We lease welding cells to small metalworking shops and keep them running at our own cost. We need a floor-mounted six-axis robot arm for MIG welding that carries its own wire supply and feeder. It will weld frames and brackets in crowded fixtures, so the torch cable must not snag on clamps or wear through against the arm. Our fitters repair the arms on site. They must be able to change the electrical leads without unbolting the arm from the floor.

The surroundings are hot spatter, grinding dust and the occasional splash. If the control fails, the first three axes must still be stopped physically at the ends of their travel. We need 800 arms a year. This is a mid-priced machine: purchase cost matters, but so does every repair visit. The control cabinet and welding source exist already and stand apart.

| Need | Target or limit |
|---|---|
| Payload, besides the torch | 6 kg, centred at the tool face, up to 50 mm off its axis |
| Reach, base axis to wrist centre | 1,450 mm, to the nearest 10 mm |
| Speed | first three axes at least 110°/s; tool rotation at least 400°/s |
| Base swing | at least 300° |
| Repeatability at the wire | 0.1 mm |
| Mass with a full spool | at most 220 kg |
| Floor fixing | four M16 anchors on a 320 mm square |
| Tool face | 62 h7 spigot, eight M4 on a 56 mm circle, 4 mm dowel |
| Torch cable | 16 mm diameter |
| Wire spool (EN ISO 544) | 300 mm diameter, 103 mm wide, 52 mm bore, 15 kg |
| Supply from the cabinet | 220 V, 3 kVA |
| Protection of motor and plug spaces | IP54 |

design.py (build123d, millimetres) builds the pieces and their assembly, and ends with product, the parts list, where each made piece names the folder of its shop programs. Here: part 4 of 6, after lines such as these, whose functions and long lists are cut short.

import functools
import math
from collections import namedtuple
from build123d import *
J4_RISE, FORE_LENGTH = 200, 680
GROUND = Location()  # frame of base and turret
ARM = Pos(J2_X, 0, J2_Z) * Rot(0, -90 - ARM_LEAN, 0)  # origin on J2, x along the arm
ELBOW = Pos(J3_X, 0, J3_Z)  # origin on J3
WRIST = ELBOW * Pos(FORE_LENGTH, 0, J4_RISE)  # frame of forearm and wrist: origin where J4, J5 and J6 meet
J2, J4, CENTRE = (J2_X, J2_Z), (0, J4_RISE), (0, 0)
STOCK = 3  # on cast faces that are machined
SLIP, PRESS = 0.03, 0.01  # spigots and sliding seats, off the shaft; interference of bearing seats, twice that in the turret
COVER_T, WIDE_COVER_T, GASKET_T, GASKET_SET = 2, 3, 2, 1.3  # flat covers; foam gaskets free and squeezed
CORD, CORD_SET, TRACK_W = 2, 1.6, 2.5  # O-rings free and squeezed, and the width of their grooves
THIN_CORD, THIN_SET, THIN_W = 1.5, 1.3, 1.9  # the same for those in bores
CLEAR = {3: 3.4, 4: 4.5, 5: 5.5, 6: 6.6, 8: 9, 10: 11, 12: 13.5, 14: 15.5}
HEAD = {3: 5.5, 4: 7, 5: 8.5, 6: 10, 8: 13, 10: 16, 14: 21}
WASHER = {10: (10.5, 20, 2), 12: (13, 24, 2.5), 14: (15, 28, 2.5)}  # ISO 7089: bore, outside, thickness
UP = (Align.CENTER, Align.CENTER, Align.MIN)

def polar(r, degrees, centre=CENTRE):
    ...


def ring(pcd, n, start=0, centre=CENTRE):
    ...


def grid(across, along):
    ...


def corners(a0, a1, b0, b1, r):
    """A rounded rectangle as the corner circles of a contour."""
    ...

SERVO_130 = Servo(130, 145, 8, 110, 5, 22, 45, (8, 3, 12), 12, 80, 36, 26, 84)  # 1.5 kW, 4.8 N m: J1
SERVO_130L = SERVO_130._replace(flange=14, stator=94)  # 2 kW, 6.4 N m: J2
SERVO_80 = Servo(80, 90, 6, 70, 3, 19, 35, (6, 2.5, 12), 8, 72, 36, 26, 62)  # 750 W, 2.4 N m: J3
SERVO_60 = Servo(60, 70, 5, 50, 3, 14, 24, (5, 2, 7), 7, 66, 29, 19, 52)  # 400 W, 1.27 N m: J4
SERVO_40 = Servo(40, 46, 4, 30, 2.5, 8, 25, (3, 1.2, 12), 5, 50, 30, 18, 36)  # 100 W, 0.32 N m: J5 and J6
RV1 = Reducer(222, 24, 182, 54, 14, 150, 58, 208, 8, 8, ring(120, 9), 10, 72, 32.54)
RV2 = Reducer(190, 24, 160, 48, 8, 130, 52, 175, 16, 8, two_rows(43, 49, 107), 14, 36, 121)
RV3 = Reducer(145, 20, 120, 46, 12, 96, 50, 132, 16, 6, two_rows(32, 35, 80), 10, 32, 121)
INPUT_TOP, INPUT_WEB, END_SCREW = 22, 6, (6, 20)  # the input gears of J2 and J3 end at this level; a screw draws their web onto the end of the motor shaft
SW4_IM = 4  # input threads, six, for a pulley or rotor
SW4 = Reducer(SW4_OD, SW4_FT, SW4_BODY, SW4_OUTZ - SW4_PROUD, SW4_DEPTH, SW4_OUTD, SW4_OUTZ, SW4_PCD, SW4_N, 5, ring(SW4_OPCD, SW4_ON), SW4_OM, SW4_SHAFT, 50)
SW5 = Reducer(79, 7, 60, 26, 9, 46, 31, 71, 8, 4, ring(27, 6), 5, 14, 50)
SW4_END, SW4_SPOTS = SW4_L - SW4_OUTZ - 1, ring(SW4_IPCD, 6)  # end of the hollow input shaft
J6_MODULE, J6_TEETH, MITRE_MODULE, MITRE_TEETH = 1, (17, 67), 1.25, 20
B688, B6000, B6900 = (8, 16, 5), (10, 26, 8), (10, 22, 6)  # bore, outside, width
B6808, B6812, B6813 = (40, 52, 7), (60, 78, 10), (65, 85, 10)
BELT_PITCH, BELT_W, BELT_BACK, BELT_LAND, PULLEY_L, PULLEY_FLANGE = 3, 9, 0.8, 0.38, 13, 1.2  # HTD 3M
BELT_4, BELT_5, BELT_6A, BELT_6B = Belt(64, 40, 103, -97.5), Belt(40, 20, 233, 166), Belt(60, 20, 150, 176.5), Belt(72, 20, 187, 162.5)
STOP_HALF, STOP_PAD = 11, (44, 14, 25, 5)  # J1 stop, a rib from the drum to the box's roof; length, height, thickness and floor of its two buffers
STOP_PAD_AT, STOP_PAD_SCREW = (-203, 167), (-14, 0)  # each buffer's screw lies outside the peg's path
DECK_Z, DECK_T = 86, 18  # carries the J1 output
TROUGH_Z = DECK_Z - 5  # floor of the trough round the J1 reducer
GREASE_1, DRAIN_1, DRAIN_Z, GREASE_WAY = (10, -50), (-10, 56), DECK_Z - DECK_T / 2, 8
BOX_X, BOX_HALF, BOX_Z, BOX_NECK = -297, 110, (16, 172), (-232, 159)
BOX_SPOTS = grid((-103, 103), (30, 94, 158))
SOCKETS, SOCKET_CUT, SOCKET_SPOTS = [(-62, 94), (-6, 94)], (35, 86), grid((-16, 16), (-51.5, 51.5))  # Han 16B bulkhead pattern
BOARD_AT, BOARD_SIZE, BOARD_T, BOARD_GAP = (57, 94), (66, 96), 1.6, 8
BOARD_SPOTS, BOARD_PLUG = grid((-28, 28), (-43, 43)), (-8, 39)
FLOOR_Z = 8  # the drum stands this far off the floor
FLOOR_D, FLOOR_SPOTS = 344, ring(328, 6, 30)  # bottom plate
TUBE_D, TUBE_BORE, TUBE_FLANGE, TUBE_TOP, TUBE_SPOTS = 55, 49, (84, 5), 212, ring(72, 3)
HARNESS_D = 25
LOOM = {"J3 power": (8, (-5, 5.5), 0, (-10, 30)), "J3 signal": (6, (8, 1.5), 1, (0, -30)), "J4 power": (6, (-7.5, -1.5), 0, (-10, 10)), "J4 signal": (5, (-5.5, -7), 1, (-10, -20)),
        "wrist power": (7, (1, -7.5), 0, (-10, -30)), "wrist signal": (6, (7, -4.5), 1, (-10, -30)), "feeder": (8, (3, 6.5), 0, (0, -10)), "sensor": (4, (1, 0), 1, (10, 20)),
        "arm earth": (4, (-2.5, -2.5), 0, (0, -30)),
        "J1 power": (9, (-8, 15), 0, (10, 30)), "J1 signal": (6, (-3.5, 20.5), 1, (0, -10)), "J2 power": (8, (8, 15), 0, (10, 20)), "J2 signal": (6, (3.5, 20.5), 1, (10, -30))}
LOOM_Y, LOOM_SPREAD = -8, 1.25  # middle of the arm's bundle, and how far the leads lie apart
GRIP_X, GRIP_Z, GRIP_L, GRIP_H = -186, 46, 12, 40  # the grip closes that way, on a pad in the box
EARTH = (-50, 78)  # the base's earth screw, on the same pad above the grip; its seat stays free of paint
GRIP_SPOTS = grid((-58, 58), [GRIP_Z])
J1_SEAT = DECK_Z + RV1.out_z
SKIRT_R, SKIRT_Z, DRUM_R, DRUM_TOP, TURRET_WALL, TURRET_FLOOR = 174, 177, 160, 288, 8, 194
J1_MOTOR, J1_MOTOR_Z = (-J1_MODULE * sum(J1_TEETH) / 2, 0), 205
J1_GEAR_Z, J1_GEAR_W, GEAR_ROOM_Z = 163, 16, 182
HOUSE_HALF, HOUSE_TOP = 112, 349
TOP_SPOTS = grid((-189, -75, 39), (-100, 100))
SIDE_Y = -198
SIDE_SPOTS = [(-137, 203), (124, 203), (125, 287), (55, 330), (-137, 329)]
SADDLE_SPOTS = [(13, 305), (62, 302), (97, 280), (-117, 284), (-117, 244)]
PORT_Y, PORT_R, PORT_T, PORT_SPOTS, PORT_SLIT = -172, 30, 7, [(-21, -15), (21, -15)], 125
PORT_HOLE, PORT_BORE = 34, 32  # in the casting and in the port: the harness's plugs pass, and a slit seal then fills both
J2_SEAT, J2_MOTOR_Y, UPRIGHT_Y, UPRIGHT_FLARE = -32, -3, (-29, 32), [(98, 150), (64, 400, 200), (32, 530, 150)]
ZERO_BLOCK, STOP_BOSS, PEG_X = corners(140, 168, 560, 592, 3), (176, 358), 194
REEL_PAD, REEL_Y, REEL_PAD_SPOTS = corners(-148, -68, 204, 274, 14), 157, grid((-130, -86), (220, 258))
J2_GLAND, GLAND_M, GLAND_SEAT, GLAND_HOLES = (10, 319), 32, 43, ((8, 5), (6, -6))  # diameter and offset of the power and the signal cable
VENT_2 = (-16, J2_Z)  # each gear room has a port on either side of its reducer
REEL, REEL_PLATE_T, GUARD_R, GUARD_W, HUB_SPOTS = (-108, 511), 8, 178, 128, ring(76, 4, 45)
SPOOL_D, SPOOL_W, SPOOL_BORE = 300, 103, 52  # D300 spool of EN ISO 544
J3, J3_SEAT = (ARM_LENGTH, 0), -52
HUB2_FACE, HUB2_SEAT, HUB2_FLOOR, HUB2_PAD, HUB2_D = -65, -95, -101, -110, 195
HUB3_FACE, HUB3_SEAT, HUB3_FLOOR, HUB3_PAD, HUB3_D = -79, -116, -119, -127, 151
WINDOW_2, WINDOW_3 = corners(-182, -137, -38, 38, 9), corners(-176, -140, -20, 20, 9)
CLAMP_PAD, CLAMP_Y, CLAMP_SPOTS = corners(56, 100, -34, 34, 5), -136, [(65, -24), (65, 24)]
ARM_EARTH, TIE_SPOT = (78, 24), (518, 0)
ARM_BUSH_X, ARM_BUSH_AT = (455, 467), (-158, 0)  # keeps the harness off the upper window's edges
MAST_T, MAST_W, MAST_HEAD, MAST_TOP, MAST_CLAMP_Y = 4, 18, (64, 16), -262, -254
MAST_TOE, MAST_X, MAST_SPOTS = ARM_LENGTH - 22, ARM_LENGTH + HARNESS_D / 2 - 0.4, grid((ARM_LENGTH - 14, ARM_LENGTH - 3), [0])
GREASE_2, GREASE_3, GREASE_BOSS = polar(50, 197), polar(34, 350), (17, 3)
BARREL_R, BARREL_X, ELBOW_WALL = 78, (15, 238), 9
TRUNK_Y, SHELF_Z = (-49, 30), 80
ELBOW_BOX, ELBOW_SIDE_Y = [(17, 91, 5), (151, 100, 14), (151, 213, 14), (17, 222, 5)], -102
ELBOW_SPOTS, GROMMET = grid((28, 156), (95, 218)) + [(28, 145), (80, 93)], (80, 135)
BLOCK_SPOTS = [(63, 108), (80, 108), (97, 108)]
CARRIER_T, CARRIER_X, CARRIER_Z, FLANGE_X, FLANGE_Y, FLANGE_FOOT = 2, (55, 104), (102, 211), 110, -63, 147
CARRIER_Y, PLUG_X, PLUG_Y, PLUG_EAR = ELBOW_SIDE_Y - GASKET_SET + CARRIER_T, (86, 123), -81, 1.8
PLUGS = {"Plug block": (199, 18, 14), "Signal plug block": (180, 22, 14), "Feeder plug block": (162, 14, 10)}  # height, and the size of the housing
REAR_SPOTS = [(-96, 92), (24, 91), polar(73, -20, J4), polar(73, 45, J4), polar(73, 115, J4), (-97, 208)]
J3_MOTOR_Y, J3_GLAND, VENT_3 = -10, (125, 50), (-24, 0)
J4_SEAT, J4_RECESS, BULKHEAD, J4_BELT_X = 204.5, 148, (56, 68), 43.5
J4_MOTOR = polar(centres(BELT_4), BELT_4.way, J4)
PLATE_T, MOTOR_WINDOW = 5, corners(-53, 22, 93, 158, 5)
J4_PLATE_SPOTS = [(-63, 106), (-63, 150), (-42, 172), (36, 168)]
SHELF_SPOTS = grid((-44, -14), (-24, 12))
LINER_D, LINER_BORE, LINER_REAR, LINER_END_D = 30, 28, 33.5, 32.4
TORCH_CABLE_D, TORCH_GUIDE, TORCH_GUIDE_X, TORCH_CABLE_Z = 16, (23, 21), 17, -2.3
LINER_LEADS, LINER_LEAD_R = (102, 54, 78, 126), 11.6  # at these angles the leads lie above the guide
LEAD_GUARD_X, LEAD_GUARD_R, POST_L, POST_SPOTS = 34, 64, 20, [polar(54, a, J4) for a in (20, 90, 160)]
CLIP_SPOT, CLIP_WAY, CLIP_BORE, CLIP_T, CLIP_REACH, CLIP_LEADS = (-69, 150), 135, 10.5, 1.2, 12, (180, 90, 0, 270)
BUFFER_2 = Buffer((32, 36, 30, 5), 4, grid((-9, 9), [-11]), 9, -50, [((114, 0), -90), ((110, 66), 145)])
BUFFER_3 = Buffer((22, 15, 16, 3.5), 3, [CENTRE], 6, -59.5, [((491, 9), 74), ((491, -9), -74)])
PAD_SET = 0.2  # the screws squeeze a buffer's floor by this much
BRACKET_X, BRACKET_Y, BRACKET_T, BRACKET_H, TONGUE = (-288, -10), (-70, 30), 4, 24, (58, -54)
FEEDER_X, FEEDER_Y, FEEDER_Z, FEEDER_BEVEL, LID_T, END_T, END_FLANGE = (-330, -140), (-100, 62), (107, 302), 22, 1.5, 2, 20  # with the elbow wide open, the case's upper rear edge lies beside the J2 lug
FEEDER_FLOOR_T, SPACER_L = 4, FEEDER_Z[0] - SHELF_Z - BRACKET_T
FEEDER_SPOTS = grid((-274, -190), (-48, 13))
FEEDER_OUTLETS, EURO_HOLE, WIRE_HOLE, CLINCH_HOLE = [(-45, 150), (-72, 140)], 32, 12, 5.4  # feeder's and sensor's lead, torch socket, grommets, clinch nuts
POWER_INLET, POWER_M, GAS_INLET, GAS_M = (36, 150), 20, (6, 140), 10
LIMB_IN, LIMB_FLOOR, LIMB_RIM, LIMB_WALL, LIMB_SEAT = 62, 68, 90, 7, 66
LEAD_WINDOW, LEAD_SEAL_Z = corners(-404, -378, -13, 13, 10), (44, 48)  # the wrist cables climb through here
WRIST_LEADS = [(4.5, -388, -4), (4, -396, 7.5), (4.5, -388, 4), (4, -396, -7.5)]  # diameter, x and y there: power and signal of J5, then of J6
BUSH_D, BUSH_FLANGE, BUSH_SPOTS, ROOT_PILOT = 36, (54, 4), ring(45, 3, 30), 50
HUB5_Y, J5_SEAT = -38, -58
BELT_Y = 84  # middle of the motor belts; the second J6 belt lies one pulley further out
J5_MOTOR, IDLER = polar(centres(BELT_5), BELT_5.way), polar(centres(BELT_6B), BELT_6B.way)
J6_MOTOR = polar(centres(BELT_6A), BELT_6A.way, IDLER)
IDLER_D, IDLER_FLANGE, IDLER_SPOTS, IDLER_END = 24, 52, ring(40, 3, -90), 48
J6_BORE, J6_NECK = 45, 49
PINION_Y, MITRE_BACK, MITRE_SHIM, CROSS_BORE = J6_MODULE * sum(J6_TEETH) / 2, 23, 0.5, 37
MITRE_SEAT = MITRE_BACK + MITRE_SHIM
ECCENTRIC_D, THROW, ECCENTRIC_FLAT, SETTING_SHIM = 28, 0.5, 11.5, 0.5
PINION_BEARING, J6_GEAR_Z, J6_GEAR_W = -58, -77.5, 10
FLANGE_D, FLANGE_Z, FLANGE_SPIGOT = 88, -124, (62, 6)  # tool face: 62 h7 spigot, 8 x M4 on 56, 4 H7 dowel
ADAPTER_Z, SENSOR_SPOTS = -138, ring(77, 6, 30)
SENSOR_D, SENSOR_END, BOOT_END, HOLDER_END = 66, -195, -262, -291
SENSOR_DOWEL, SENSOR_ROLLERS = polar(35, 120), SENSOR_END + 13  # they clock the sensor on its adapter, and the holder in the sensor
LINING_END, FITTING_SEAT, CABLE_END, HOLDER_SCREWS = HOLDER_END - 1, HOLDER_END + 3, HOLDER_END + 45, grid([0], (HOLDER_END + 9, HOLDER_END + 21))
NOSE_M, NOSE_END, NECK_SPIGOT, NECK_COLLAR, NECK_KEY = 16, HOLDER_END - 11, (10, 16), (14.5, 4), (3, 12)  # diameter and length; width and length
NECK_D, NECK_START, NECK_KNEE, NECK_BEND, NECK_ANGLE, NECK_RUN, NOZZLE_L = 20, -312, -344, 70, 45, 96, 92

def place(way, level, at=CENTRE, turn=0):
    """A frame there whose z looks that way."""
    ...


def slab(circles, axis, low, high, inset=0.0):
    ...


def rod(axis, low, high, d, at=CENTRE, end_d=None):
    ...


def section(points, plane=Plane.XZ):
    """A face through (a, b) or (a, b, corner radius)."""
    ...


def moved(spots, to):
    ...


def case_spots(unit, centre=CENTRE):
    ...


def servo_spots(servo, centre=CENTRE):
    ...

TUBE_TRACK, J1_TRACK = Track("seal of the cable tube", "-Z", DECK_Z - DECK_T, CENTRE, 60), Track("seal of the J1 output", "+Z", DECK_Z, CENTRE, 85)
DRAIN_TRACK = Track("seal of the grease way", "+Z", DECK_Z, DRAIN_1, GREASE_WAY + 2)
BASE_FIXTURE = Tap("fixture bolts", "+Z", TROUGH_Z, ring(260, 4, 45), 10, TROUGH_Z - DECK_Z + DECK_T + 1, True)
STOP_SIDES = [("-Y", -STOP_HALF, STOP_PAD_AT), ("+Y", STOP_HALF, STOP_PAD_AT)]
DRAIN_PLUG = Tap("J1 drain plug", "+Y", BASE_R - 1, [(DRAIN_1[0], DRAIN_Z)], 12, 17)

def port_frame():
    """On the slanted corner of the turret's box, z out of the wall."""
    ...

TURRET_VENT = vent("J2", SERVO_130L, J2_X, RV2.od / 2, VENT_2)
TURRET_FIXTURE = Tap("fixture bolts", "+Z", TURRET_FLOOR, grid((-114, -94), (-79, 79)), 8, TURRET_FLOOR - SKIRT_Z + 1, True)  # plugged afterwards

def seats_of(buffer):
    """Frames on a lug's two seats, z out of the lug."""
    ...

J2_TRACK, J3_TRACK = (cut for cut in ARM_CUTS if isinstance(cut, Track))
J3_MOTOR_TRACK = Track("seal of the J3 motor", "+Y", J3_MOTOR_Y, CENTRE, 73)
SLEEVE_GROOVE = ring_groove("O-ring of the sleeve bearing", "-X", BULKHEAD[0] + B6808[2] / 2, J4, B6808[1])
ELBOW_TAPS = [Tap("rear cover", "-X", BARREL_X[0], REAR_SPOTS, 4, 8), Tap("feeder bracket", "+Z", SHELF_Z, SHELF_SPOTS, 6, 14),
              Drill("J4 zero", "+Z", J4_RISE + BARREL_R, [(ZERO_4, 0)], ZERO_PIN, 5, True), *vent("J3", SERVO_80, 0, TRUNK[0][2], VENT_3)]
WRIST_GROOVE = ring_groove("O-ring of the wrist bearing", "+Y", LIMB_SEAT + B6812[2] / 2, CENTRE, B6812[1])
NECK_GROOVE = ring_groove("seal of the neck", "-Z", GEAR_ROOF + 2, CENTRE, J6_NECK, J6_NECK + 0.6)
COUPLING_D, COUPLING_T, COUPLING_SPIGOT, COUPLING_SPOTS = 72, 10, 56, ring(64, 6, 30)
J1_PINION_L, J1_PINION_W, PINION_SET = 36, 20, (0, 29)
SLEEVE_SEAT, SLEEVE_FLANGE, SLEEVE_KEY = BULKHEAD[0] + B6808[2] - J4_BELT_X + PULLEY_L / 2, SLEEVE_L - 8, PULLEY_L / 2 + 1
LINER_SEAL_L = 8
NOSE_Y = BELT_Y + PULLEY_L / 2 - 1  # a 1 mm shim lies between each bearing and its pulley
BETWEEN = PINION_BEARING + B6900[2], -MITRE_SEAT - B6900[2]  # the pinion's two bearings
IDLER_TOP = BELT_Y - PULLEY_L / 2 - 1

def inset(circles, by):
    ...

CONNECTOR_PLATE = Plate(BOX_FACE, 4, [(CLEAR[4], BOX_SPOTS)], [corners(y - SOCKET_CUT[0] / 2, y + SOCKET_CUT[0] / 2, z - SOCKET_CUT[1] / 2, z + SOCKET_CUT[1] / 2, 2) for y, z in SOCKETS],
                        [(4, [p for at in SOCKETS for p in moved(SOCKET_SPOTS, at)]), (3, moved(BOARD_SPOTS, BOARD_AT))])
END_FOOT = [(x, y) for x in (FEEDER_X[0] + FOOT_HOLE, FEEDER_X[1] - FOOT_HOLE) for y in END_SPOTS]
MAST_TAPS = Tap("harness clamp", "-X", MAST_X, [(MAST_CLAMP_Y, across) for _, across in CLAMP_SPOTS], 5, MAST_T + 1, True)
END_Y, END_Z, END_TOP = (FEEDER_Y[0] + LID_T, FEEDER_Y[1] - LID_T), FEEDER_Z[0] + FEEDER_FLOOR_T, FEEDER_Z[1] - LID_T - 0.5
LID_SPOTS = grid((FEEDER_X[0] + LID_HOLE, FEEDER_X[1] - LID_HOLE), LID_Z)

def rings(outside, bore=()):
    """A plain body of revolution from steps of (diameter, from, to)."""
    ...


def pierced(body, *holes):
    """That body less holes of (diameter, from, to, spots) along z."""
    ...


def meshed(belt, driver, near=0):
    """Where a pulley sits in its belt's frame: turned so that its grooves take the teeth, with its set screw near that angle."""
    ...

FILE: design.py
def washer(m):
    bore, d, t = WASHER[m]
    return pierced(rod("Z", 0, t, d), (bore, 0, t, [CENTRE]))


def make_eye_nut():
    with BuildPart() as nut:
        with BuildSketch():
            RegularPolygon(9, 6, major_radius=False)
        extrude(amount=10.8)
        Hole(6)
    return nut.part


def make_stop_pad(size=STOP_PAD, m=4, spots=(STOP_PAD_SCREW,)):
    length, height, t, floor = size
    return pierced(slab(corners(-length / 2, length / 2, -height / 2, height / 2, 2), "Z", 0, t), (CLEAR[m], 0, floor, spots), (HEAD[m] + 0.5, floor, t, spots))


def make_clinch_nut():
    return pierced(rod("Z", 0, 2, 7.9).fuse(rod("Z", -0.9, 0, CLINCH_HOLE)), (4, -0.9, 2, [CENTRE]))


def make_insulator():
    return pierced(rings([(16, 0, SPACER_L)]), (6, 0, INSULATOR_TAP, [CENTRE]), (6, SPACER_L - INSULATOR_TAP, SPACER_L, [CENTRE]))


def make_circlip():
    """DIN 472, 28 x 1.2."""
    with BuildPart() as clip:
        add(rod("Z", 0, 1.2, ECCENTRIC_D + 1.4) - rod("Z", 0, 1.2, ECCENTRIC_D - 4))
        Box(20, 5, 3, align=(Align.MIN, Align.CENTER, Align.CENTER), mode=Mode.SUBTRACT)
    return clip.part


def make_bush_shim():
    return pierced(rod("Z", 0, SETTING_SHIM, ECCENTRIC_D - 0.1), (22, 0, SETTING_SHIM, [CENTRE]))


def make_lifting_eye():
    with BuildPart() as eye:
        add([rod("Z", -20.5, 0, 12), rod("Z", 0, 10, 30, CENTRE, 25)])
        with Locations((0, 0, 26.5)):
            Torus(21, 6, rotation=(0, 90, 0))
    return eye.part


def make_socket():
    """Bulkhead housing with its insert, seated on z = 0."""
    with BuildPart() as socket:
        add([slab(corners(-21.5, 21.5, -58.5, 58.5, 4), "Z", 0, 4), slab(corners(-21, 21, -46, 46, 4), "Z", 4, 29), slab(corners(-17, 17, -42, 42, 2), "Z", -14, 0)])
        add(slab(corners(-17, 17, -38, 38, 2), "Z", 18, 29), mode=Mode.SUBTRACT)
        add([rod("Z", 10, 18, 3, at) for at in grid((-8, 8), range(-28, 29, 8))] + [rod("Z", 0, 4, CLEAR[4], at) for at in SOCKET_SPOTS], mode=Mode.SUBTRACT)
    return socket.part


def make_standoff():
    with BuildPart() as post:
        with BuildSketch():
            RegularPolygon(2.75, 6, major_radius=False)
        extrude(amount=BOARD_GAP)
        add(rod("Z", -CONNECTOR_PLATE.t, 0, 3))
        add(rod("Z", 2, BOARD_GAP, 3), mode=Mode.SUBTRACT)
    return post.part


def parted(body):
    """A split gland or nut: it opens along this joint, to be closed round cables that have their plugs on."""
    with BuildPart() as part:
        add(body)
        Box(0.2, 30, 80, align=(Align.CENTER, Align.MIN, Align.CENTER), mode=Mode.SUBTRACT)
    return part.part


def gland_body(thread, length):
    with BuildPart() as gland:
        with BuildSketch():
            RegularPolygon(18, 6, major_radius=False)
        extrude(amount=5)
        add([rod("Z", -thread, 0, GLAND_M), rod("Z", 5, length, 35, CENTRE, 30)])
    return gland.part


def make_gland():
    return parted(pierced(gland_body(8, 24), *((d, -8, 24, [(x, 0)]) for d, x in GLAND_HOLES)))


def make_port_seal():
    return rings([(PORT_HOLE + 1, -5, 0), (PORT_BORE, 0, PORT_T)], [(HARNESS_D - 0.4, -5, PORT_T)])


def grommet(hole, bore, t, lip=4):
    return rings([(hole + 2 * lip, -2, 0), (hole, 0, t), (hole + 2 * lip, t, t + 2)], [(bore, -2, t + 2)])


def make_liner_end():
    """Covers the liner's edge, and runs in the guard's hole."""
    r, out = LINER_D / 2, LINER_END_D / 2
    with BuildPart() as bush:
        revolve(section([(out, -2, 0.4), (out, 3), (r - 0.03, 3), (r - 0.03, 0), (LINER_BORE / 2, 0), (LINER_BORE / 2, -2, 1.6)]), Axis.Z)
    return bush.part


def make_liner_seal():
    """Shuts the liner's front end and carries the guide. It grips the wrist's leads; the torch cable turns and slides in it."""
    middle = (0, TORCH_CABLE_Z)
    with BuildPart() as seal:
        add([rings([(LINER_BORE + 1.4, -LINER_SEAL_L, 0)]), rod("Z", -LINER_SEAL_L - 6, 0, TORCH_GUIDE[1] + 0.4, middle), rod("Z", 0, BUSH_FLANGE[1] + 2, TORCH_GUIDE[1], middle)])
        add([rod("Z", -20, 20, TORCH_CABLE_D + 0.4, middle), *(rod("Z", -20, 20, lead[0] - 0.4, polar(LINER_LEAD_R, a)) for lead, a in zip(WRIST_LEADS, LINER_LEADS))], mode=Mode.SUBTRACT)
    return seal.part


def make_lead_clip():
    """Its foot lies on z = 0, with the screw on the origin; the leads pass along x."""
    middle = (CLIP_REACH, CLIP_BORE / 2 + CLIP_T)
    with BuildPart() as clip:
        add([rod("X", -5, 5, CLIP_BORE + 2 * CLIP_T, middle), slab(corners(-5, 5, -5, CLIP_REACH - 1, 1), "Z", 0, CLIP_T)])
        add([rod("X", -5, 5, CLIP_BORE, middle), rod("Z", 0, 2, CLEAR[4])], mode=Mode.SUBTRACT)
    return clip.part


def make_guard_post():
    with BuildPart() as post:
        with BuildSketch():
            RegularPolygon(3.5, 6, major_radius=False)
        extrude(amount=POST_L)
        add(rod("Z", -8, 0, 4))
        add(rod("Z", POST_L - 8, POST_L, 4), mode=Mode.SUBTRACT)
    return post.part


def make_lead_seal():
    return pierced(slab(inset(LEAD_WINDOW, -0.5), "Z", *LEAD_SEAL_Z), *((d - 0.4, *LEAD_SEAL_Z, [at]) for d, *at in WRIST_LEADS))


LUG_T = 0.8


def make_earth_lug():
    with BuildPart() as lug:
        add([slab([(0, 0, 5), (-9, 0, 2.5)], "Z", 0, LUG_T), rod("X", -17, -9, 5, (0, 2.6))])
        Hole(2.65)
    return lug.part


def panel_fitting(m, head, bore=0):
    """Seated on z = 0, its thread through the wall toward -z."""
    return rings([(0.6 * m, -22, -12), (m, -12, 0), (1.5 * m, 0, 4), (head[0], 4, head[1])], [(bore, -22, head[1])] if bore else ())


def panel_nut(m):
    with BuildPart() as nut:
        with BuildSketch():
            RegularPolygon(0.7 * m, 6, major_radius=False)
        extrude(amount=6)
        Hole(m / 2)
    return nut.part


def make_cable_grip():
    """Seated on z = 0 of its own frame, with a hole for each lead; its bars come apart."""
    ways = [*((d, (LOOM_SPREAD * u, LOOM_SPREAD * v)) for d, (u, v), *_ in LOOM.values()), *((CLEAR[5], (0, y - LOOM_Y)) for y, _ in GRIP_SPOTS)]
    half = GRIP_SPOTS[1][0] + 8
    return pierced(slab(corners(-GRIP_H / 2, GRIP_H / 2, -half - LOOM_Y, half - LOOM_Y, 3), "Z", -GRIP_L, 0), *((d, -GRIP_L, 0, [at]) for d, at in ways))


def make_tube_bush():
    r = TUBE_BORE / 2
    with BuildPart() as bush:
        revolve(section([(r + 0.04, -10), (r + 0.04, 0), (r + 3.5, 0), (r + 3.5, 4, 1), (r - 2, 4, 4), (r - 2, -10, 1)]), Axis.Z)
    return bush.part


PLASTIC_TAP, INSULATOR_TAP = 9.5, 9  # depth of the M4 threads in saddles and handle, and of the insulators' brass inserts


def make_saddle():
    with BuildPart() as saddle:
        Box(20, 10, 14, align=UP)
        with Locations((0, 0, 11.2)):
            Box(6, 10, 1.8, mode=Mode.SUBTRACT)
        add(rod("Z", 0, PLASTIC_TAP, 4), mode=Mode.SUBTRACT)
    return saddle.part


def plug_block(name):
    """A plug latched in its socket, which snaps into the carrier's flange, on z = 0, by two ears."""
    _, width, height = PLUGS[name]
    a = width / 2
    ear = [(a - 1, 12), (a, 12), (a + PLUG_EAR, 9), (a + PLUG_EAR, 4.5), (a + PLUG_EAR + 0.6, CARRIER_T), (a + PLUG_EAR, CARRIER_T), (a + PLUG_EAR, 0), (a + PLUG_EAR + 1, 0),
           (a + PLUG_EAR + 1, -1.5), (a + 1, -1.5), (a + 1, 9), (a - 1, 9)]
    with BuildPart() as block:
        with Locations((0, 0, PLUG_X[0] - FLANGE_X)):
            Box(width, height, PLUG_X[1] - PLUG_X[0], align=UP)
        with PolarLocations(0, 2):
            add(Solid.extrude(section(ear, Plane.XZ.offset(3)), (0, 6, 0)))
    return block.part


HARNESS_GLAND_L, HARNESS_NUT_T = 20, 5
HARNESS_THREAD = CARRIER_T + COVER_T + HARNESS_NUT_T


def make_harness_gland():
    return parted(pierced(gland_body(HARNESS_THREAD, HARNESS_GLAND_L), (HARNESS_D, -HARNESS_THREAD, HARNESS_GLAND_L, [CENTRE])))


def make_harness_nut():
    return parted(rings([(GLAND_M + 9, 0, HARNESS_NUT_T)], [(GLAND_M, 0, HARNESS_NUT_T)]))


def make_harness_clamp():
    """An open saddle, lower than the harness is thick, so that its screws squeeze that onto the pad."""
    half, r = CLAMP_SPOTS[1][1], HARNESS_D / 2
    arch = lambda wall: section([(-r - wall, 0), (r + wall, 0), (r + wall, 2 * r - 0.8 + wall, r + wall - 0.5), (-r - wall, 2 * r - 0.8 + wall, r + wall - 0.5)], Plane.YZ)
    with BuildPart() as clamp:
        Box(12, 2 * half + 12, 2, align=UP)
        extrude(arch(2), 6, both=True)
        extrude(arch(0), 6, both=True, mode=Mode.SUBTRACT)
        add([rod("Z", 0, 2, CLEAR[5], (0, y)) for y in (-half, half)], mode=Mode.SUBTRACT)
    return clamp.part


def make_harness_bush():
    with BuildPart() as bush:
        add(slab(inset(WINDOW_3, -0.5), "X", *ARM_BUSH_X))
        add(rod("X", *ARM_BUSH_X, HARNESS_D - 0.8, ARM_BUSH_AT), mode=Mode.SUBTRACT)
    return bush.part


FEED_T, GUIDE_D, GUIDE_L = 8, 5, 44  # the feed unit's foot; the tube that leads the wire from its rolls into the torch socket


def make_feed_unit():
    """Four-roll wire drive with its gear motor, pressure arms and gas valve."""
    (x0, x1), middle, z = (FEEDER_X[0] + 28, FEEDER_X[1] - 28), sum(FEEDER_X) / 2, END_Z
    with BuildPart() as unit:
        add([slab(corners(x0, x1, -58, 20, 4), "Z", z, z + FEED_T), slab(corners(x0, x1, z + 4, 252, 8), "Y", -26, -8)])
        add([rod("Y", -8, 7, 37, at) for at in grid((middle - 22, middle + 22), (J4_RISE - 19, J4_RISE + 19))])
        add([rod("Y", -90, -26, 62, (-235, 190)), rod("X", x0 - 12, x0 + 26, 14, J4), rod("X", x1 - 26, x1 + 6, 14, J4),
             *(rod("Y", -9, 0, 12, (x, J4_RISE)) for x in (x0 + 13, x1 - 13))])
        add([rod("Z", 246, 290, 16, (x, -17)) for x in (middle - 35, middle + 35)] + [rod("Z", z + FEED_T, 160, 26, (-235, GAS_INLET[0]))])
        add([rod("Z", z, z + FEED_T, CLEAR[6], at) for at in FEEDER_SPOTS], mode=Mode.SUBTRACT)
        add([rod("X", x0 - 12, x0 + 26, 2, J4), rod("X", x1 - 26, x1 + 6, GUIDE_D + 0.5, J4)], mode=Mode.SUBTRACT)
    return unit.part


def make_torch_socket():
    with BuildPart() as socket:
        add([slab(corners(-21, 21, -21, 21, 3), "Z", 0, 6), rod("Z", -20, 0, EURO_HOLE - 0.5), rod("Z", -GUIDE_L, 0, GUIDE_D), rod("Z", 6, 22, 30)])
        with BuildSketch(Plane.XY.offset(22)):
            RegularPolygon(17, 6, major_radius=False)
        extrude(amount=12)
        add([rod("Z", -GUIDE_L, 34, 2)] + [rod("Z", 0, 6, 4, at) for at in ring(50, 4, 45)], mode=Mode.SUBTRACT)
    return socket.part


def make_lid_handle():
    with BuildPart() as handle:
        add(slab(corners(-16, 16, -24, 24, 6), "Z", 0, 11))
        fillet(handle.faces().sort_by(Axis.Z)[-1].edges(), 3)
        add([rod("Z", 0, PLASTIC_TAP, 4, (0, y)) for y in (-16, 16)], mode=Mode.SUBTRACT)
    return handle.part


GUARD_T, HUB_T, GUARD_BEAD, GUARD_OUTLET = 2, 12, 0.5, 66

def guard_bead():
    """The lid snaps in by this."""
    r = GUARD_R - GUARD_T
    return [(r, 23), (r + GUARD_BEAD, 25), (r + GUARD_BEAD, 26), (r, 26.5)]


def make_guard_back():
    with BuildPart() as guard:
        revolve(section([(0, 0), (GUARD_R, 0, 10), (GUARD_R, 30), (GUARD_R - GUARD_T, 30), *guard_bead()[::-1], (GUARD_R - GUARD_T, GUARD_T, 8), (0, GUARD_T)]), Axis.Z)
        add([rod("Z", 0, GUARD_T, CLEAR[6], at) for at in HUB_SPOTS], mode=Mode.SUBTRACT)
    return guard.part


def make_guard_lid():
    r = GUARD_R - GUARD_T
    with BuildPart() as guard:
        revolve(section([(r, 22), *guard_bead(), (r, GUARD_W + 4, 14), (0, GUARD_W + 4), (0, GUARD_W + 2), (r - GUARD_T, GUARD_W + 2, 12), (r - GUARD_T, 22)]), Axis.Z)
        add(rod("X", -r - 14, 1 - r, 14, (0, GUARD_OUTLET)))  # socket of the wire conduit
        add([rod("X", -r - 14, -r, 8, (0, GUARD_OUTLET)), rod("X", -r, 6 - r, 3, (0, GUARD_OUTLET))], mode=Mode.SUBTRACT)
    return guard.part


SPOOL_Z = GUARD_T + HUB_T


def make_reel_hub():
    body = rings([(94, GUARD_T, SPOOL_Z), (SPOOL_BORE - 1, SPOOL_Z, SPOOL_Z + SPOOL_W), (40, SPOOL_Z + SPOOL_W, SPOOL_Z + SPOOL_W + 12)])
    return pierced(body, (CLEAR[6], GUARD_T, SPOOL_Z, HUB_SPOTS), (11, SPOOL_Z - 6, SPOOL_Z, HUB_SPOTS))


def make_reel_nut():
    return rings([(76, SPOOL_Z + SPOOL_W, SPOOL_Z + SPOOL_W + 12)], [(40, SPOOL_Z + SPOOL_W, SPOOL_Z + SPOOL_W + 12)])


def make_spool():
    low, high = SPOOL_Z, SPOOL_Z + SPOOL_W
    return rings([(SPOOL_D, low, low + 6), (230, low + 6, high - 6), (SPOOL_D, high - 6, high)], [(SPOOL_BORE, low, high)])


SENSOR_CONE, ROLLER_D = ADAPTER_Z - 10, 5


def make_sensor_body():
    r, foot = SENSOR_D / 2, SENSOR_ROLLERS - ROLLER_D / math.sqrt(2)
    vee = section([(0, foot), (ROLLER_D, foot + ROLLER_D), (ROLLER_D, foot + 20), (-ROLLER_D, foot + 20), (-ROLLER_D, foot + ROLLER_D)], Plane.YZ)
    with BuildPart() as body:
        revolve(section([(J6_BORE / 2 - 0.1, ADAPTER_Z + 2), (J6_BORE / 2 - 0.1, ADAPTER_Z), (FLANGE_D / 2 - 1, ADAPTER_Z), (FLANGE_D / 2 - 1, ADAPTER_Z - 3), (r, SENSOR_CONE), (r, SENSOR_END), (19, SENSOR_END),
                         (27, SENSOR_END + 10), (27, SENSOR_CONE), (14, SENSOR_CONE), (14, ADAPTER_Z + 2)]), Axis.Z)
        add([rod("Z", ADAPTER_Z - 4, ADAPTER_Z, CLEAR[4], at) for at in SENSOR_SPOTS] + [rod("Z", SENSOR_END, ADAPTER_Z - 3, 7.6, at) for at in SENSOR_SPOTS], mode=Mode.SUBTRACT)
        add(rod("Z", ADAPTER_Z - 5, ADAPTER_Z, 4, SENSOR_DOWEL), mode=Mode.SUBTRACT)
        with PolarLocations(0, 3):  # vee seats of the holder's rollers
            add(Solid.extrude(vee, (r - 2.5, 0, 0)), mode=Mode.SUBTRACT)
    return body.part


def make_sensor_spring():
    return rings([(48, SENSOR_END + 18, SENSOR_CONE)], [(40, SENSOR_END + 18, SENSOR_CONE)])


HOLDER_BORE = [(13.5, HOLDER_END), (13.5, FITTING_SEAT), (13, FITTING_SEAT), (13, SENSOR_END + 18)]
FITTING_D, FITTING_FLAT, LINING_FLAT, FLAT_END = 20, 8.5, 11, FITTING_SEAT + 26  # the flats of fitting and lining lie this far from the axis


def flat_side(across, top):
    """What lies beyond a flat on the side of the set screws."""
    return Solid.make_box(40, 20, top - FITTING_SEAT, Plane.XY.shift_origin((-20, -20 - across, 0)).offset(FITTING_SEAT))


def make_sensor_holder():
    """The spring presses its cone and its three rollers into their seats; a knock lifts it and opens the contact."""
    with BuildPart() as holder:
        revolve(section([(26.8, SENSOR_END + 18), (26.8, SENSOR_END + 9.75), (19, SENSOR_END), (16.5, SENSOR_END - 3), (16.5, HOLDER_END + 1), (15.5, HOLDER_END), *HOLDER_BORE]), Axis.Z)
        add(rod("Z", FITTING_SEAT, FLAT_END, 28) & flat_side(LINING_FLAT, FLAT_END - 4))
        with PolarLocations(0, 3):
            add(rod("X", 20, SENSOR_D / 2 - 3, ROLLER_D, (0, SENSOR_ROLLERS)))
        add([rod("Y", -17, -LINING_FLAT, 5, at) for at in HOLDER_SCREWS], mode=Mode.SUBTRACT)
    return holder.part


def make_sensor_insulator():
    """Lines the holder from end to end, 2.5 thick at least: nothing that carries welding current touches the robot's metal."""
    r, nose = FITTING_D / 2 + SLIP, NOSE_M / 2 + 0.1
    with BuildPart() as lining:
        revolve(section([(nose, LINING_END), (13.5, LINING_END), *HOLDER_BORE[1:], (r, SENSOR_END + 18), (r, FITTING_SEAT), (nose, FITTING_SEAT)]), Axis.Z)
        add(rod("Z", FITTING_SEAT, FLAT_END, FITTING_D + 1) & flat_side(FITTING_FLAT, FLAT_END - 1))
        add(flat_side(LINING_FLAT, FLAT_END - 4), mode=Mode.SUBTRACT)
    return lining.part


def neck_key(play=0.0):
    width, length = NECK_KEY
    return Pos(3.5, -(width + play) / 2, NOSE_END) * Solid.make_box(NECK_SPIGOT[0] / 2 - 2.5 + 10 * play, width + play, length + 100 * play)


def make_torch_cable_fitting():
    """Crimped onto the cable's copper and gas tube; the wire's liner runs on through it into the neck."""
    seat = NOSE_END + NECK_SPIGOT[1] + 1
    with BuildPart() as fitting:
        add(rings([(NOSE_M, NOSE_END, FITTING_SEAT), (FITTING_D, FITTING_SEAT, CABLE_END + 25)], [(NECK_SPIGOT[0], NOSE_END, seat), (6, seat, CABLE_END), (TORCH_CABLE_D, CABLE_END, CABLE_END + 25)]))
        add([flat_side(FITTING_FLAT, FLAT_END), neck_key(0.01)], mode=Mode.SUBTRACT)
    return fitting.part


def make_sensor_boot():
    ribs = [p for k in range(3) for p in ((27.5, SENSOR_END - 36 - 7 * k), (25.5, SENSOR_END - 39.5 - 7 * k))]
    with BuildPart() as boot:
        revolve(section([(31, SENSOR_END), (30, SENSOR_END - 30), (26, SENSOR_END - 33), *ribs, (26.5, SENSOR_END - 56), (25, BOOT_END), (16.5, BOOT_END), (16.5, BOOT_END + 6), (22, BOOT_END + 8),
                         (22, SENSOR_END - 28), (26, SENSOR_END)]), Axis.Z)
        add(rod("Y", -34, -26, 12, (-6, SENSOR_END - 14)))
    return boot.part


NOZZLE = Pos(0, 0, NECK_KNEE) * Rot(0, 180 + NECK_ANGLE, 0) * Pos(0, 0, NECK_RUN)  # z along the wire
DIFFUSER_M, DIFFUSER_SEAT, NOZZLE_THREAD, TIP_THREAD = 14, 6, (7, 26), (44, 52)  # the diffuser screws onto the neck, and takes the nozzle's M16 insulator and the M6 tip
NOZZLE_BORE, NOZZLE_REAR, INSULATOR_END = 19, NOZZLE_THREAD[0] + 1.5, NOZZLE_THREAD[1] + 4  # the insulator is pressed into the nozzle, and reaches past the diffuser's thread


COLLAR_Z, SHANK_D, NUT_TOP = NOSE_END - NECK_COLLAR[1], 12, LINING_END - 0.5


def make_torch_nut():
    """A union nut, captive behind the neck's collar."""
    with BuildPart() as nut:
        add(rings([(21, NECK_START + 0.5, NUT_TOP)], [(SHANK_D + 0.2, NECK_START + 0.5, COLLAR_Z), (NOSE_M, COLLAR_Z, NUT_TOP)]))
        with Locations(*[(x, 0, NECK_START) for x in (-11.5, 11.5)]):  # flats for a 19 spanner
            Box(4, 21, COLLAR_Z - NECK_START, align=UP, mode=Mode.SUBTRACT)
    return nut.part


def make_torch_neck():
    with BuildPart() as neck:
        with BuildLine() as path:
            FilletPolyline((0, 0, NECK_START), (0, 0, NECK_KNEE), NOZZLE.position, radius=NECK_BEND)
        with BuildSketch(Plane.XY.offset(NECK_START)):
            Circle(NECK_D / 2)
            Circle(3, mode=Mode.SUBTRACT)
        sweep(path=path.line)
        top = NOSE_END + NECK_SPIGOT[1]
        add(rings([(SHANK_D, NECK_START - 1, COLLAR_Z), (NECK_COLLAR[0], COLLAR_Z, NOSE_END), (NECK_SPIGOT[0] - SLIP, NOSE_END, top)], [(6, NECK_START - 1, top)]))
        add([neck_key(), NOZZLE * rings([(DIFFUSER_M, -1, DIFFUSER_SEAT)], [(6, -1, DIFFUSER_SEAT)])])
    return neck.part


def make_torch_diffuser():
    with BuildPart() as diffuser:
        add(rings([(NECK_D + 1, 0, NOZZLE_THREAD[0]), (16, *NOZZLE_THREAD), (11, NOZZLE_THREAD[1], TIP_THREAD[1])], [(DIFFUSER_M, 0, DIFFUSER_SEAT), (6, DIFFUSER_SEAT, TIP_THREAD[1])]))
        add([rod(axis, -6, 6, 2.5, (0, 35)) for axis in "XY"], mode=Mode.SUBTRACT)  # gas outlets
    return diffuser.part


def make_contact_tip():
    return rings([(6, *TIP_THREAD), (8, TIP_THREAD[1], NOZZLE_L - 3)], [(1.3, TIP_THREAD[0], NOZZLE_L - 3)])


def make_nozzle_insulator():
    """Keeps the welding voltage off the nozzle, which may touch the work."""
    return rings([(NECK_D + 1, NOZZLE_THREAD[0], NOZZLE_REAR), (NOZZLE_BORE + 3 * PRESS, NOZZLE_REAR, INSULATOR_END)], [(16, NOZZLE_THREAD[0], INSULATOR_END)])


def make_nozzle():
    with BuildPart() as nozzle:
        revolve(section([(8, INSULATOR_END), (NOZZLE_BORE / 2, INSULATOR_END), (NOZZLE_BORE / 2, NOZZLE_REAR), (10.5, NOZZLE_REAR), (10.5, 55), (7.5, NOZZLE_L), (6.3, NOZZLE_L), (8, 55)]), Axis.Z)
    return nozzle.part


# ================================================================ where things sit
J1_UNIT, J2_UNIT, J3_UNIT = place("-Z", J1_SEAT), place("-Y", J2_SEAT, J2), ELBOW * place("-Y", J3_SEAT)
J4_UNIT, J5_UNIT = ELBOW * place("+X", J4_SEAT, J4), WRIST * place("+Y", J5_SEAT - SW5.flange)
MOTOR_1, MOTOR_2, MOTOR_3 = place("-Z", J1_MOTOR_Z, J1_MOTOR, 90), place("-Y", J2_MOTOR_Y, J2), ELBOW * place("-Y", J3_MOTOR_Y, CENTRE, -90)
MOTOR_4, MOTOR_5, MOTOR_6 = ELBOW * place("-X", BULKHEAD[0], J4_MOTOR), WRIST * place("-Y", -LIMB_SEAT, J5_MOTOR), WRIST * place("+Y", LIMB_SEAT, J6_MOTOR)
PINION_1 = place("+Z", J1_MOTOR_Z - SERVO_130.shaft_l - 0.5, J1_MOTOR, -90)
LOOP_4, LOOP_5 = ELBOW * place("+X", J4_BELT_X, J4, BELT_4.way), WRIST * place("-Y", -BELT_Y, CENTRE, BELT_5.way)
LOOP_6A, LOOP_6B = WRIST * place("-Y", BELT_Y, IDLER, BELT_6A.way), WRIST * place("-Y", BELT_Y + PULLEY_L, CENTRE, BELT_6B.way)
PULLEYS = {  # teeth, bore, place, body
    "J4 pulley": (BELT_4.driven, B6808[0], LOOP_4 * meshed(BELT_4, 0, 180 - BELT_4.way), "J4 input"),
    "J4 motor pulley": (BELT_4.driver, SERVO_60.shaft, LOOP_4 * meshed(BELT_4, 1), "J4 rotor"),
    "J5 pulley": (BELT_5.driven, 10, LOOP_5 * meshed(BELT_5, 0), "J5 input"),
    "J5 motor pulley": (BELT_5.driver, SERVO_40.shaft, LOOP_5 * meshed(BELT_5, 1), "J5 rotor"),
    "J6 pulley": (BELT_6B.driven, B6000[0], LOOP_6B * meshed(BELT_6B, 0), "J6 input"),
    "Small idler pulley": (BELT_6B.driver, B688[0], LOOP_6B * meshed(BELT_6B, 1), "J6 idler"),
    "Large idler pulley": (BELT_6A.driven, B688[0], LOOP_6A * meshed(BELT_6A, 0), "J6 idler"),
    "J6 motor pulley": (BELT_6A.driver, SERVO_40.shaft, LOOP_6A * meshed(BELT_6A, 1), "J6 rotor")}
# The small pulley of each pair guides the belt between two flanges. The large one is flanged only on this side, toward its wall, and the belt slides onto it from the other.
ONE_FLANGE = {"J4 pulley": 1, "J5 pulley": -1, "J6 pulley": 1, "Large idler pulley": 1}
PINION_6 = WRIST * Pos(0, PINION_Y)
MITRES = [PINION_6, WRIST * place("-Y", PINION_Y, CENTRE, 180 / MITRE_TEETH)]
ALONG_5, ALONG_IDLER = WRIST * place("+Y", 0), WRIST * place("+Y", 0, IDLER)
PLATE_X, REEL_AT, PORT_AT = BOX_X - GASKET_SET - CONNECTOR_PLATE.t, place("+Y", REEL_Y + REEL_PLATE_T, REEL), port_frame().location
SIDE_OUT, ELBOW_OUT, REAR_OUT, SHELL_Y = SIDE_Y - GASKET_SET - WIDE_COVER_T, ELBOW_SIDE_Y - GASKET_SET - COVER_T, BARREL_X[0] - GASKET_SET - COVER_T, LIMB_RIM + GASKET_SET
BOARD_X, SHAFT_6 = BOX_X - GASKET_SET + BOARD_GAP, ALONG_5 * Rot(0, 0, -180 / MITRE_TEETH)
INLETS = {"Power": (POWER_M, POWER_INLET), "Gas": (GAS_M, GAS_INLET)}
GRIP_AT, CLIP_AT = place("+X", GRIP_X, (LOOM_Y, GRIP_Z), -90), ELBOW * place("-X", LEAD_GUARD_X, CLIP_SPOT, -CLIP_WAY)
SLEEVE_AT, COUPLING_AT = ELBOW * place("+X", J4_BELT_X - PULLEY_L / 2, J4), J4_UNIT * Pos(0, 0, -SW4_END - COUPLING_T)
ARM_LUG = ARM * place("-Y", CLAMP_Y, ARM_EARTH, -90)
# Every pulley is keyed, and its set screw only keeps it in line. The keys lie on +x of these frames; those of motors and J5 unit come with them.
# The idler's keys are as wide as the wrist motors', so that the three small pulleys are one part.
KEYED = {"J4 input": SLEEVE_AT, "J4 rotor": MOTOR_4, "J5 input": J5_UNIT, "J5 rotor": MOTOR_5, "J6 input": SHAFT_6, "J6 idler": ALONG_IDLER, "J6 rotor": MOTOR_6}
KEYS = [("J6 input", B6000[0], BELT_Y + PULLEY_L), ("J6 idler", B688[0], BELT_Y), ("J6 idler", B688[0], BELT_Y + PULLEY_L), ("J4 input", B6808[0], SLEEVE_KEY)]


def in_track(frame, track):
    return frame * place(track.way, track.level, track.at) * Pos(0, 0, -CORD_SET / 2)


def in_groove(frame, groove):
    return frame * place(groove.way, groove.level, groove.at) * Pos(0, 0, -groove.depth / 2)


O_RINGS = {  # bore, cord, places, body
    "Tube O-ring": (TUBE_TRACK.bore, CORD, [in_track(GROUND, TUBE_TRACK)], "base"),
    "J1 output O-ring": (J1_TRACK.bore, CORD, [in_track(GROUND, J1_TRACK)], "base"),
    "Drain O-ring": (DRAIN_TRACK.bore, CORD, [in_track(GROUND, DRAIN_TRACK)], "base"),
    "Motor O-ring": (SERVO_130.spigot, CORD, [at * Pos(0, 0, CORD_SET / 2) for at in (MOTOR_1, MOTOR_2)], "turret"),
    "J2 output O-ring": (J2_TRACK.bore, CORD, [in_track(ARM, J2_TRACK)], "arm"),
    "J3 output O-ring": (J3_TRACK.bore, CORD, [in_track(ARM, J3_TRACK)], "arm"),
    "J3 motor O-ring": (J3_MOTOR_TRACK.bore, CORD, [in_track(ELBOW, J3_MOTOR_TRACK)], "elbow"),
    "Neck O-ring": (J6_NECK, THIN_CORD, [in_groove(WRIST, NECK_GROOVE)], "wrist"),
    "Sleeve bearing O-ring": (B6808[1], THIN_CORD, [in_groove(ELBOW, SLEEVE_GROOVE)], "elbow"),
    "Wrist bearing O-ring": (B6812[1], THIN_CORD, [in_groove(WRIST, WRIST_GROOVE)], "forearm")}
BEARINGS = {  # size, places, body of the outer ring, body of the inner ring
    "Centre bearing": (B6813, [place("+Z", GEAR_ROOM_Z)], "turret", "J1 input"),
    "Sleeve bearing": (B6808, [ELBOW * place("+X", BULKHEAD[0], J4)], "elbow", "J4 input"),
    "Wrist bearing": (B6812, [ALONG_5 * Pos(0, 0, LIMB_SEAT)], "forearm", "wrist"),
    "Input bearing": (B6000, [ALONG_5 * Pos(0, 0, y) for y in (PINION_Y + MITRE_SEAT, NOSE_Y - B6000[2])], "wrist", "J6 input"),
    "Pinion bearing": (B6900, [PINION_6 * Pos(0, 0, z) for z in (PINION_BEARING, BETWEEN[1])], "wrist", "J6 pinion"),
    "Idler bearing": (B688, [ALONG_IDLER * Pos(0, 0, y) for y in (IDLER_END, IDLER_TOP - B688[2])], "forearm", "J6 idler")}
SERVOS = {  # size, places, what it is, grams
    "130 servo": (SERVO_130, [MOTOR_1], "AC servo motor 130 frame 220 V 1.5 kW 4.8 N m 3000 rpm, keyed shaft with oil seal, 24 V brake, 17-bit absolute encoder", 7400),
    "130 long servo": (SERVO_130L, [MOTOR_2], "AC servo motor 130 frame 220 V 2 kW 6.4 N m 3000 rpm, keyed shaft with oil seal and M6 end thread, 24 V brake, 17-bit absolute encoder", 8600),
    "80 servo": (SERVO_80, [MOTOR_3], "AC servo motor 80 frame 220 V 750 W 2.4 N m 3000 rpm, keyed shaft with oil seal and M6 end thread, 24 V brake, 17-bit absolute encoder", 3000),
    "60 servo": (SERVO_60, [MOTOR_4], "AC servo motor 60 frame 220 V 400 W 1.27 N m 3000 rpm, keyed shaft, 24 V brake, 17-bit absolute encoder", 1600),
    "40 servo": (SERVO_40, [MOTOR_5, MOTOR_6], "AC servo motor 40 frame 220 V 100 W 0.32 N m 3000 rpm (5000 at most), keyed shaft, 24 V brake, 17-bit absolute encoder", 680)}

PADS_2, PADS_3 = ([ARM * seat * Pos(0, 0, -PAD_SET) for seat in seats_of(buffer)] for buffer in (BUFFER_2, BUFFER_3))

Screws = namedtuple("Screws", "standard m length body places")
CAP, BUTTON, GRUB = "ISO4762", "ISO7380", "ISO4026"


def screws(standard, m, length, body, frame, way, level, spots):
    return Screws(standard, m, length, body, [frame * place(way, level, at) for at in spots])


def motor_screws(servo, length, body, motor, every=1):
    return screws(CAP, servo.m, length, body, motor, "-Z", -servo.flange, servo_spots(servo)[::every])


def end_screw(servo, body, motor):
    return screws(CAP, *END_SCREW, body, motor, "+Z", servo.shaft_l + INPUT_WEB, [CENTRE])


def case_screws(unit, length, body, frame):
    return screws(CAP, unit.m, length, body, frame, "+Z", unit.flange, case_spots(unit))


def pad_screws(standard, length, buffer, pads):
    return Screws(standard, buffer.m, length, "arm", [pad * Pos(*at, buffer.size[3]) for pad in pads for at in buffer.spots])


# Screws of reducers, motors, input gears, pulleys, turning flanges, buffers and the harness bracket are set with medium thread locker; plugs, through holes into gear rooms and the
# flanges of the strain wave units and the J6 bearing get sealant
# The arm's output screws are 12.9, on 300 HV washers, drawn to 55 kN at J2 and 28 kN at J3. That is 130 MPa on the seats, which A356 bears as cast,
# and 2300 and 860 N m before they slip: five times the reducers' ratings.
SCREWS = {
    "J1 output screw": screws(CAP, RV1.out_m, 35, "base", GROUND, "-Z", DECK_Z - DECK_T, RV1.out_spots),
    "Tube screw": screws(CAP, 5, 12, "base", GROUND, "-Z", DECK_Z - DECK_T - TUBE_FLANGE[1], TUBE_SPOTS),
    "Earth screw": screws(CAP, 5, 8, "base", GROUND, "-X", GRIP_X - LUG_T, [EARTH]),
    "Grip screw": screws(CAP, 5, 20, "base", GROUND, "-X", GRIP_X - GRIP_L, GRIP_SPOTS),
    "Deck plug": screws(GRUB, 10, 10, "base", GROUND, "+Z", TROUGH_Z, BASE_FIXTURE.spots),
    "Stop pad screw": Screws(CAP, 4, 12, "base", [place(*side) * Pos(*STOP_PAD_SCREW, STOP_PAD[3] - PAD_SET) for side in STOP_SIDES]),
    "Stop peg": screws(CAP, 14, 20, "turret", GROUND, "-Z", SKIRT_Z, [(PEG_X, 0)]),  # its head meets a buffer 1 degree past each end of J1's range
    "Floor plug": screws(GRUB, 8, 10, "turret", GROUND, "+Z", TURRET_FLOOR, TURRET_FIXTURE.spots),
    "Bottom screw": screws(BUTTON, 5, 10, "base", GROUND, "-Z", FLOOR_Z - COVER_T, FLOOR_SPOTS),
    "Connector plate screw": screws(BUTTON, 4, 12, "base", GROUND, "-X", PLATE_X, BOX_SPOTS),
    "Socket screw": screws(CAP, 4, 8, "base", GROUND, "-X", PLATE_X - 4, [p for at in SOCKETS for p in moved(SOCKET_SPOTS, at)]),
    "Board screw": screws(CAP, 3, 6, "base", GROUND, "+X", BOARD_X + BOARD_T, moved(BOARD_SPOTS, BOARD_AT)),
    "J1 case screw": case_screws(RV1, 40, "turret", J1_UNIT),
    "J1 motor screw": motor_screws(SERVO_130, 25, "turret", MOTOR_1),
    "Pinion set screw": screws(GRUB, 5, 6, "J1 rotor", PINION_1, "+Y", SERVO_130.shaft / 2 + 6, [PINION_SET]),
    "J1 grease plug": screws(GRUB, 8, 10, "turret", GROUND, "+Z", J1_MOTOR_Z + STOCK, [GREASE_1]),
    "J1 drain plug": screws(GRUB, 12, 12, "base", GROUND, "+Y", DRAIN_PLUG.level - 2, DRAIN_PLUG.spots),
    "J2 vent plug": screws(GRUB, 8, 8, "turret", GROUND, "-X", TURRET_VENT[1].level + 1, [VENT_2]),
    "Top cover screw": screws(BUTTON, 4, 10, "turret", GROUND, "+Z", HOUSE_TOP + GASKET_SET + WIDE_COVER_T, TOP_SPOTS),
    "Side cover screw": screws(BUTTON, 4, 10, "turret", GROUND, "-Y", SIDE_OUT, SIDE_SPOTS),
    "Saddle screw": screws(BUTTON, 4, 12, "turret", GROUND, "-Y", SIDE_OUT, SADDLE_SPOTS),
    "Port screw": screws(CAP, 4, 10, "turret", PORT_AT, "+Z", PORT_T - 4.5, PORT_SPOTS),
    "J2 case screw": case_screws(RV2, 40, "turret", J2_UNIT),
    "J2 motor screw": motor_screws(SERVO_130L, 25, "turret", MOTOR_2),
    "J2 end screw": end_screw(SERVO_130L, "J2 rotor", MOTOR_2),
    "Reel bracket screw": screws(CAP, 8, 20, "turret", GROUND, "+Y", REEL_Y + REEL_PLATE_T, REEL_PAD_SPOTS),
    "Reel hub screw": screws(CAP, 6, 16, "turret", REEL_AT, "+Z", SPOOL_Z - 6, HUB_SPOTS),
    "J2 output screw": screws(CAP, RV2.out_m, 35, "arm", ARM, "-Y", HUB2_SEAT - WASHER[RV2.out_m][2], RV2.out_spots),
    "J3 output screw": screws(CAP, RV3.out_m, 30, "arm", ARM, "-Y", HUB3_SEAT - WASHER[RV3.out_m][2], moved(RV3.out_spots, J3)),
    "Grease plug": Screws(GRUB, 8, 10, "arm", [ARM * place("-Y", HUB2_FLOOR - GREASE_BOSS[1], GREASE_2), ARM * place("-Y", HUB3_FLOOR - GREASE_BOSS[1], moved([GREASE_3], J3)[0])]),
    "Clamp screw": screws(CAP, 5, 10, "arm", ARM, "-Y", CLAMP_Y - 2, CLAMP_SPOTS),
    "J2 pad screw": pad_screws(CAP, 12, BUFFER_2, PADS_2),
    "J3 pad screw": pad_screws(BUTTON, 8, BUFFER_3, PADS_3),
    "Thread-locked bracket screw": screws(CAP, 5, 12, "arm", ARM, "-Y", HUB3_FLOOR - MAST_T, MAST_SPOTS),
    "Thread-locked clamp screw": screws(CAP, 5, 8, "arm", ARM, "-X", MAST_X - 2, MAST_TAPS.spots),
    "Arm earth screw": screws(CAP, 5, 8, "arm", ARM, "-Y", CLAMP_Y - LUG_T, [ARM_EARTH]),
    "J3 case screw": case_screws(RV3, 35, "elbow", J3_UNIT),
    "J3 motor screw": motor_screws(SERVO_80, 20, "elbow", MOTOR_3),
    "J3 end screw": end_screw(SERVO_80, "J3 rotor", MOTOR_3),
    "J3 vent plug": screws(GRUB, 8, 8, "elbow", ELBOW, "-X", ELBOW_TAPS[-1].level + 1, [VENT_3]),

    "J4 case screw": case_screws(SW4, 20, "elbow", J4_UNIT),
    "Coupling screw": screws(CAP, SW4_IM, 10, "J4 input", COUPLING_AT, "-Z", COUPLING_T - 6, SW4_SPOTS),
    "Sleeve screw": screws(CAP, 4, 16, "J4 input", SLEEVE_AT, "-Z", SLEEVE_FLANGE, COUPLING_SPOTS),
    "J4 motor screw": motor_screws(SERVO_60, 12, "elbow", MOTOR_4),
    "J4 plate screw": screws(CAP, 5, 16, "elbow", ELBOW, "-X", BULKHEAD[0] - PLATE_T, J4_PLATE_SPOTS),
    "Guard screw": screws(BUTTON, 4, 8, "elbow", ELBOW, "-X", LEAD_GUARD_X, POST_SPOTS),
    "Clip screw": screws(BUTTON, 4, 6, "elbow", ELBOW, "-X", LEAD_GUARD_X - CLIP_T, [CLIP_SPOT]),
    "Elbow cover screw": screws(BUTTON, 4, 10, "elbow", ELBOW, "-Y", ELBOW_OUT, ELBOW_SPOTS),
    "Carrier screw": screws(BUTTON, 4, 8, "elbow", ELBOW, "-Y", ELBOW_OUT, BLOCK_SPOTS),
    "Rear cover screw": screws(BUTTON, 4, 10, "elbow", ELBOW, "-X", REAR_OUT, REAR_SPOTS),
    "Bracket screw": screws(CAP, 6, 16, "elbow", ELBOW, "+Z", SHELF_Z + BRACKET_T, SHELF_SPOTS),
    "Insulator screw": screws(CAP, 6, 12, "elbow", ELBOW, "-Z", SHELF_Z, FEEDER_SPOTS),
    "Feeder screw": screws(CAP, 6, 20, "elbow", ELBOW, "+Z", END_Z + FEED_T, FEEDER_SPOTS),
    "Feeder end screw": screws(BUTTON, 4, 6, "elbow", ELBOW, "+Z", END_Z + END_T, END_FOOT),
    "Torch socket screw": screws(BUTTON, 4, 8, "elbow", ELBOW, "-X", FEEDER_X[1] - END_T, ring(50, 4, 45, J4)),
    "Lid screw": Screws(BUTTON, 4, 8, "elbow", [ELBOW * place(way, y, at) for way, y in zip(("-Y", "+Y"), FEEDER_Y) for at in LID_SPOTS]),
